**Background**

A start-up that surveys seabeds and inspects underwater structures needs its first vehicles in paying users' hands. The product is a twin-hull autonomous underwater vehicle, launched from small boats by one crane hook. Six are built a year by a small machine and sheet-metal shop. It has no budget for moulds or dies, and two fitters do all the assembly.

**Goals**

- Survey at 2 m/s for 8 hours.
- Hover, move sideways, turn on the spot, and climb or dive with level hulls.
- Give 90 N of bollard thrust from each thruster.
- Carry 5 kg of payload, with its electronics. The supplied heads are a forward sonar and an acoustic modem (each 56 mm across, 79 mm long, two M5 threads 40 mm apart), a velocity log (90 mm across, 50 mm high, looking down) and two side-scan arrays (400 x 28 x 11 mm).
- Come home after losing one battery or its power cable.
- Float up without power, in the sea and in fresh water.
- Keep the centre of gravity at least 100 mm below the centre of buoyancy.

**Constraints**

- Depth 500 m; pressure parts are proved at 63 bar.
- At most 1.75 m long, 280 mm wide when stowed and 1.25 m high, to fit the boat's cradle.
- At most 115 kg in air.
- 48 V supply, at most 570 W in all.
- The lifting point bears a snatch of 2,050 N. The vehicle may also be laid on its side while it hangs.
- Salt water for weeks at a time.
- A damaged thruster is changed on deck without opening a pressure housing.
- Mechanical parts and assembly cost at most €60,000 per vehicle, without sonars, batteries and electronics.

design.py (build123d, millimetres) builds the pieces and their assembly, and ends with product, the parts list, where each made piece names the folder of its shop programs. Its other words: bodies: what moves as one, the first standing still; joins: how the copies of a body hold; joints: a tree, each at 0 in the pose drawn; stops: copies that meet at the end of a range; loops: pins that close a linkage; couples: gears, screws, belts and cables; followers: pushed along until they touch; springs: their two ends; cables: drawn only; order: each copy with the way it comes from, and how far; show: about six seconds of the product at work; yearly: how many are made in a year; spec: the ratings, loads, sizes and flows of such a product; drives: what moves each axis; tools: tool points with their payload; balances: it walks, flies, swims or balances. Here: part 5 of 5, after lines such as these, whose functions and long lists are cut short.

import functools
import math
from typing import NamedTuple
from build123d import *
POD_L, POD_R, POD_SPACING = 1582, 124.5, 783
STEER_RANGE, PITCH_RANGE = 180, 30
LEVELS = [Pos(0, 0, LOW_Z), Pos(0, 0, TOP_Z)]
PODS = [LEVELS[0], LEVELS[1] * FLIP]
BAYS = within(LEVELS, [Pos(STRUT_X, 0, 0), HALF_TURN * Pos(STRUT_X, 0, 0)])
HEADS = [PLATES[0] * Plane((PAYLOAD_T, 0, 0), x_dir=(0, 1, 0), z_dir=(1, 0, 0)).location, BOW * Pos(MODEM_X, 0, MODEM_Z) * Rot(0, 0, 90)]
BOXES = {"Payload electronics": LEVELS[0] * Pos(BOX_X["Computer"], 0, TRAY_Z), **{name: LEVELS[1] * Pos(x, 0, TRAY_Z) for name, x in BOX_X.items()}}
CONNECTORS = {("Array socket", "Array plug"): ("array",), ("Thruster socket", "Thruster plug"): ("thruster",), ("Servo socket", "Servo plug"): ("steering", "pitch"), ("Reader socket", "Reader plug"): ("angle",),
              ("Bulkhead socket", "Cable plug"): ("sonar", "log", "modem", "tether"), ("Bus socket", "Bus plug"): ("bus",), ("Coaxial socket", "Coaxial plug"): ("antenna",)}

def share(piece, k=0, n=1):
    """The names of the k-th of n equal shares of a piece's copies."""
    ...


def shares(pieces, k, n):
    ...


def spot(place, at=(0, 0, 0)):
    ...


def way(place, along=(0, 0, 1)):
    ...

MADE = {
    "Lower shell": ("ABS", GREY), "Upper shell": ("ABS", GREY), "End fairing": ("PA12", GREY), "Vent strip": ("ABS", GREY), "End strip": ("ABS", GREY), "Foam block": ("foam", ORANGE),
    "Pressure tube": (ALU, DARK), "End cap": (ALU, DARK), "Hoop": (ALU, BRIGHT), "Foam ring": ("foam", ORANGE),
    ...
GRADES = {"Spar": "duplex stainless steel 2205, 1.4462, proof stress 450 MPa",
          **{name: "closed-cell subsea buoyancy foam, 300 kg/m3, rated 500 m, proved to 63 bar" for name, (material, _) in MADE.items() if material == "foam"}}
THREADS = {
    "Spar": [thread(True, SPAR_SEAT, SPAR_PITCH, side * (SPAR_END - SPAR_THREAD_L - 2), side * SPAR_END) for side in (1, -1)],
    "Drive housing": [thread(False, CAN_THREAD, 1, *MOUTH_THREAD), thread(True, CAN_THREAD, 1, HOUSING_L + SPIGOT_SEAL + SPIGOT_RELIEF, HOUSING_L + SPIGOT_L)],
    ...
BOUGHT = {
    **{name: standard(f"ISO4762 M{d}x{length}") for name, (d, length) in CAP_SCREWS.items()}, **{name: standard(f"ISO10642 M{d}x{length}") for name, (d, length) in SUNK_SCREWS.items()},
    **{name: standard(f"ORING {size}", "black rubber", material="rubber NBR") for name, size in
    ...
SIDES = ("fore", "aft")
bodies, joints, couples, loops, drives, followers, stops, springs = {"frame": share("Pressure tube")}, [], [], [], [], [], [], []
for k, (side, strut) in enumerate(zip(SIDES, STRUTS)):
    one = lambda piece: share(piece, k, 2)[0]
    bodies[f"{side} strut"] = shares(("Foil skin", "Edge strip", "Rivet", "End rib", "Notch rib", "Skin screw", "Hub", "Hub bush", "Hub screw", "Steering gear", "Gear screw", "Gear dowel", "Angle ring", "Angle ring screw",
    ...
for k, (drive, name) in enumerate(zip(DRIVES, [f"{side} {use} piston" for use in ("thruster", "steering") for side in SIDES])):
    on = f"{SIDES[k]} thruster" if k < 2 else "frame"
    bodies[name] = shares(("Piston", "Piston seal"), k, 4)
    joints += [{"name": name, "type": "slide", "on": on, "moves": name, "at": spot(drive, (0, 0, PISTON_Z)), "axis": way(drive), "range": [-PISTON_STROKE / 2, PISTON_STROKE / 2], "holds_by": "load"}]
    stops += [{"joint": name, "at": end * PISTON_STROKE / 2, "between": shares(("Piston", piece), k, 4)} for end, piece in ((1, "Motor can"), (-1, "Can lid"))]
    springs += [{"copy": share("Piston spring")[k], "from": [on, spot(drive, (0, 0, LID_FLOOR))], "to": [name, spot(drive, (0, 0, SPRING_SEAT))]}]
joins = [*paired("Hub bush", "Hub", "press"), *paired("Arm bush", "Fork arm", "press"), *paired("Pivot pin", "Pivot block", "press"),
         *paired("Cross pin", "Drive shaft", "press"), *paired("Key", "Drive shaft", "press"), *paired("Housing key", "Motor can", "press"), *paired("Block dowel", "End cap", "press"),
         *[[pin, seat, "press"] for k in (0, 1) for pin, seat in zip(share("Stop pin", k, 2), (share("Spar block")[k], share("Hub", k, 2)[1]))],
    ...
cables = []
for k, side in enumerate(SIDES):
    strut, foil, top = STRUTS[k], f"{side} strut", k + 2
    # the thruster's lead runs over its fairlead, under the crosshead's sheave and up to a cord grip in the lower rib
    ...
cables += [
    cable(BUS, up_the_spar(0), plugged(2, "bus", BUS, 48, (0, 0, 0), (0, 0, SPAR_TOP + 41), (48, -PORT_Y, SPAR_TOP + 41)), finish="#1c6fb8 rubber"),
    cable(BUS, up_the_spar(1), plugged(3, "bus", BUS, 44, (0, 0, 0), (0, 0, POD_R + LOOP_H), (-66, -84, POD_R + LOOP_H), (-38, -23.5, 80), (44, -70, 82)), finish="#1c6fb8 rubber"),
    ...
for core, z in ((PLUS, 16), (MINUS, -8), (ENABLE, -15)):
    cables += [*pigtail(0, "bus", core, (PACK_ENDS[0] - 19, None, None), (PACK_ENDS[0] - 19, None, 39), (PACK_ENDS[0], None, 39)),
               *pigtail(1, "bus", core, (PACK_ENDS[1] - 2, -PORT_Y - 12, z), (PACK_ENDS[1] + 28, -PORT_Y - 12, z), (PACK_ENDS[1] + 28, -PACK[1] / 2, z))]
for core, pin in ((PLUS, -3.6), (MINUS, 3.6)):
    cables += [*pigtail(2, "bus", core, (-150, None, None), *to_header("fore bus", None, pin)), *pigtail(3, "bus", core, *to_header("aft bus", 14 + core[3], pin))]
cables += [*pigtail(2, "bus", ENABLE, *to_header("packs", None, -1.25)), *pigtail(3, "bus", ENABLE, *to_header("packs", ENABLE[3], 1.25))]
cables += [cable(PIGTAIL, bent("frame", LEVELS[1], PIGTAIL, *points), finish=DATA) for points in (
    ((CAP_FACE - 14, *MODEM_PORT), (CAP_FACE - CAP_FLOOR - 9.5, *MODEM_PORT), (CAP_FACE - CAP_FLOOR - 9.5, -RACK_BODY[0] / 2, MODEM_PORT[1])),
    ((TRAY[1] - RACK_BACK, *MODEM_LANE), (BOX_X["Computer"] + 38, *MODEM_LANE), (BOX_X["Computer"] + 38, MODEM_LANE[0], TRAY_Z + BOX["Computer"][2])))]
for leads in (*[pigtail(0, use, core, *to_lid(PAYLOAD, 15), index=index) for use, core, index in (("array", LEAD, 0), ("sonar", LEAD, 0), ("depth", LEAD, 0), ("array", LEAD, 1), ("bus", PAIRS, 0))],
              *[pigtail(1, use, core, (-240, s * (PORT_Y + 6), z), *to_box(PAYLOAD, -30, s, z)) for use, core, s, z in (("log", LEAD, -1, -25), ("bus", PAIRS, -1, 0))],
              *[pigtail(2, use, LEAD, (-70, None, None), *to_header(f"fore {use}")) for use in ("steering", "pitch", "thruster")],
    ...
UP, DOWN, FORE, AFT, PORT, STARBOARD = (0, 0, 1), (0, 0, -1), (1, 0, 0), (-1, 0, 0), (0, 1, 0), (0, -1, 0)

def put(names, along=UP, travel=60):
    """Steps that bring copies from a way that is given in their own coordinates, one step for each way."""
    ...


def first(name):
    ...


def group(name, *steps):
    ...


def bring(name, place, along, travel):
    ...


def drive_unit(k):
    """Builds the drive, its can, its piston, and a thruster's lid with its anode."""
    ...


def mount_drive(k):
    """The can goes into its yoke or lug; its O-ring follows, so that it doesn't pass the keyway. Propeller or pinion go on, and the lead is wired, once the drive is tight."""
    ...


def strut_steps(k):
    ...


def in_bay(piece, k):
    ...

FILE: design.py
def frame_steps(p):
    """Builds a pod's housing with all that is screwed to it."""
    of, level, pod = (lambda piece: share(piece, p, 2)), LEVELS[p], ("lower", "upper")[p]
    steps, outside = [], []
    for k in (2 * p, 2 * p + 1):
        end, name = (lambda piece: share(piece, k, 4)), f"{pod} {SIDES[k % 2]}"
        cap = [first(*end("End cap")), *[put([seal], DOWN, 25) for seal in end("Cap seal")], put(end("Block dowel"), DOWN, 15),
               *[put(in_bay(piece, k), UP, 20) for piece in (*[socket for socket, _ in CONNECTORS], "Blanking plug", "Depth sensor", "Relief valve")]]
        if k % 2:
            boxes = [box for box in BOXES if (box == "Payload electronics") == (p == 0)]
            bearers = [] if p else [put(share("Tray bearer"), FORE, 20), put(share("Bearer screw"), UP, 35)]
            cap += [*bearers, [{"put": of("Tray"), "path": [[30, 0, 0], [0, 0, 150]]}], [{"put": of("Tray screw")[:2], "path": [[30, 0, 0], [0, 0, 150]]}], put([] if p else share("Bearer tip screw"), UP, 20),
                    put(of("Tray guide"), FORE, 20), [{"put": of("Tray screw")[2:], "path": [[-30, 0, 0], [0, 0, 150]]}],
                    put(of("Tray connector"), UP, 25), put(of("Connector screw")[2:], UP, 20), put(of("Leak probe"), UP, 20),
                    put(shares(boxes, 0, 1), UP, 90), put(share("Box screw")[2:] if p else share("Box screw")[:2], UP, 20)]
            cap += [put(share(piece), UP, travel) for piece, travel in ((("Standoff", 15), ("Standoff screw", 15), ("Power board", 15), ("Board screw", 15)) if p else (("Battery pack", 110), ("Pack screw", 20)))]
        else:
            cap += [put(of("Cap connector"), UP, 25), put(of("Connector screw")[:2], UP, 30)]
        if p:
            cap += [put(share("Angle reader", k % 2, 2), FORE, 20), put(share("Reader screw", k % 2, 2), UP, 30)]
        steps += group(f"{name} cap", *cap)
        spar_block = [first(*share("Steering block" if p else "Spar block", k % 2, 2)), put(end("Anode"), UP, 20), put(end("Anode screw"), UP, 30)]
        if p:
            steps += drive_unit(k)
            spar_block += mount_drive(k)
        else:
            spar_block += [put(share("Stop pin", k, 2)[:1], UP, 15)]
        steps += group(f"{name} block", *spar_block)
        outside += [bring(f"{name} block", BAYS[k], FORE, 30), put(end("Block bolt"), UP, 35), put([name for _, plug in CONNECTORS for name in in_bay(plug, k)], UP, 20)]
    return steps + group(f"{pod} frame", first(*of("Pressure tube")), put(of("Foam ring")[::4], FORE, 330), put(of("Hoop"), FORE, 240), *[put(of("Foam ring")[i::4], FORE, 220) for i in (1, 2, 3)],
                         put(of("Rail"), PORT, 20), put(of("Hoop screw"), UP, 20), bring(f"{pod} aft cap", level, AFT, 770), bring(f"{pod} fore cap", level, FORE, 185),
                         put(of("Rail screw"), UP, 25), *outside, put(of("Seam ring"), FORE, 50), put(of("Ring screw"), UP, 60),
                         *([] if p else [put(share("Side-scan array"), UP, 20), put(share("Array screw"), UP, 20)]))


HERE = Location()
order = [*frame_steps(0), *frame_steps(1), *strut_steps(0), *strut_steps(1),
         *[step for k, side in enumerate(SIDES) for step in
           group(f"{side} payload", first(*share("Payload plate", k, 2)), *([] if k else [put(share("Forward sonar"), UP, 20), put(share("Head screw"), UP, 25)]),
                 *[put([weight], FORE, 20) for weight in in_bay("Trim weight", k)], put(share(f"{side.capitalize()} trim screw"), UP, 75))],
         *group("modem", first("Modem bracket-1"), put(share("Acoustic modem"), UP, 30), put(share("Modem screw"), UP, 20)),
         *group("fore float", first("End fairing-3"), put(share("Bow foam"), AFT, 300)), *group("aft float", first("End fairing-4"), put(share("Foam block"), AFT, 300)),
         *group("nose", first("End fairing-1"), put(share("Nose foam"), AFT, 220)), *group("tail", first("End fairing-2"), put(share("Tail foam"), AFT, 310)),
         *group("eye", first("Eye base-1"), put(share("Lifting eye"), UP, 15)),
         *group("antenna", first("Antenna cover-1"), put(share("Antenna"), DOWN, 20)),
         *group("tether", first("Tether bracket-1"), put(share("Tether socket"), DOWN, 25), put(share("Socket nut"), UP, 25), put(share("Enable plug"), UP, 20)),
         *first("@lower frame"), *put(share("Spar"), UP, 220), *put(share("Spar nut")[1::2], UP, 20), *put(share("Log bracket"), DOWN, 70), *put(share("Log bracket screw"), UP, 20),
         *put(share("Stop ring"), UP, 800),
         *bring("fore strut", HERE, UP, 760), *bring("aft strut", HERE, UP, 760), *put(share("Spar sleeve"), UP, 145), *bring("upper frame", HERE, UP, 200), *put(share("Spar nut")[::2], UP, 20),
         *bring("fore payload", HERE, FORE, 30), *bring("aft payload", HERE, AFT, 30), *put(share("Plate screw"), UP, 30),
         *bring("modem", HERE, FORE, 30), *put(share("Modem bracket screw"), UP, 20),
         *[{"put": [strip], "path": [way(pod, (0, 0, 6.5)), [0, 150, 0]]} for strip, pod in zip(share("Vent strip"), PODS)], *put(share("Vent strip screw"), UP, 20),
         *put(share("End strip"), FORE, 80), *put(share("End strip screw"), UP, 22),
         *put(share("Lower shell"), FORE, 1100), *put(share("Upper shell"), FORE, 1100), *put(share("Shell screw"), UP, 20), *put(share("Grommet") + share("Loop grommet"), UP, 12),
         *bring("nose", HERE, FORE, 160), *bring("tail", HERE, AFT, 160), *bring("fore float", HERE, FORE, 110), *bring("aft float", HERE, AFT, 110), *put(share("Fairing screw"), UP, 20),
         *put(share("Velocity log"), DOWN, 60), *put(share("Log screw"), UP, 65), *bring("eye", HERE, UP, 20), *put(share("Eye screw"), UP, 30),
         *bring("antenna", HERE, UP, 25), *put(share("Cover screw"), UP, 20), *bring("tether", HERE, UP, 20), *put(share("Tether screw"), UP, 25)]


def pose(fore, aft, pitch, turns, seconds):
    return {"move": {"fore steering": fore, "aft steering": aft, "fore pitch": pitch, "aft pitch": pitch, "fore propeller": 360 * turns, "aft propeller": 360 * turns}, "seconds": seconds}


product = {
    "name": "Twin-hull survey AUV",
    "yearly": 6,
    "pieces": {**{name: {"folder": name.lower().replace(" ", "_"), "material": material, "finish": finish, **({"grade": GRADES[name]} if name in GRADES else {}),
                         **({"threads": THREADS[name]} if name in THREADS else {})} for name, (material, finish) in MADE.items()}, **BOUGHT},
    "bodies": bodies, "joins": joins, "joints": joints, "loops": loops, "couples": couples, "followers": followers, "stops": stops, "springs": springs, "drives": drives, "cables": cables, "order": order,
    "tools": [{"on": "Payload plate-1", "at": spot(HEADS[0]), "payload_kg": 5}],
    "balances": True,  # it swims; on deck it hangs by its eye or lies in a cradle
    "show": [pose(0, 0, 0, 2, 0.8), pose(0, 0, PITCH_RANGE, 4, 1), pose(0, 0, -PITCH_RANGE, 7, 1.2), pose(90, 90, 0, 10, 1.2), pose(90, -90, 0, 13, 1.4), pose(0, 0, 0, 16, 1.2)],
    "spec": {"grams": 95000, "volts": 48, "watts": 570, "size": [POD_L, 2 * POD_R, None],
             "loads": [{"on": "Lifting eye-1", "newtons": 2050, "way": list(UP)}, {"on": "Propeller-1", "newtons": 90, "way": list(FORE)}]},  # twice its weight; bollard thrust
}
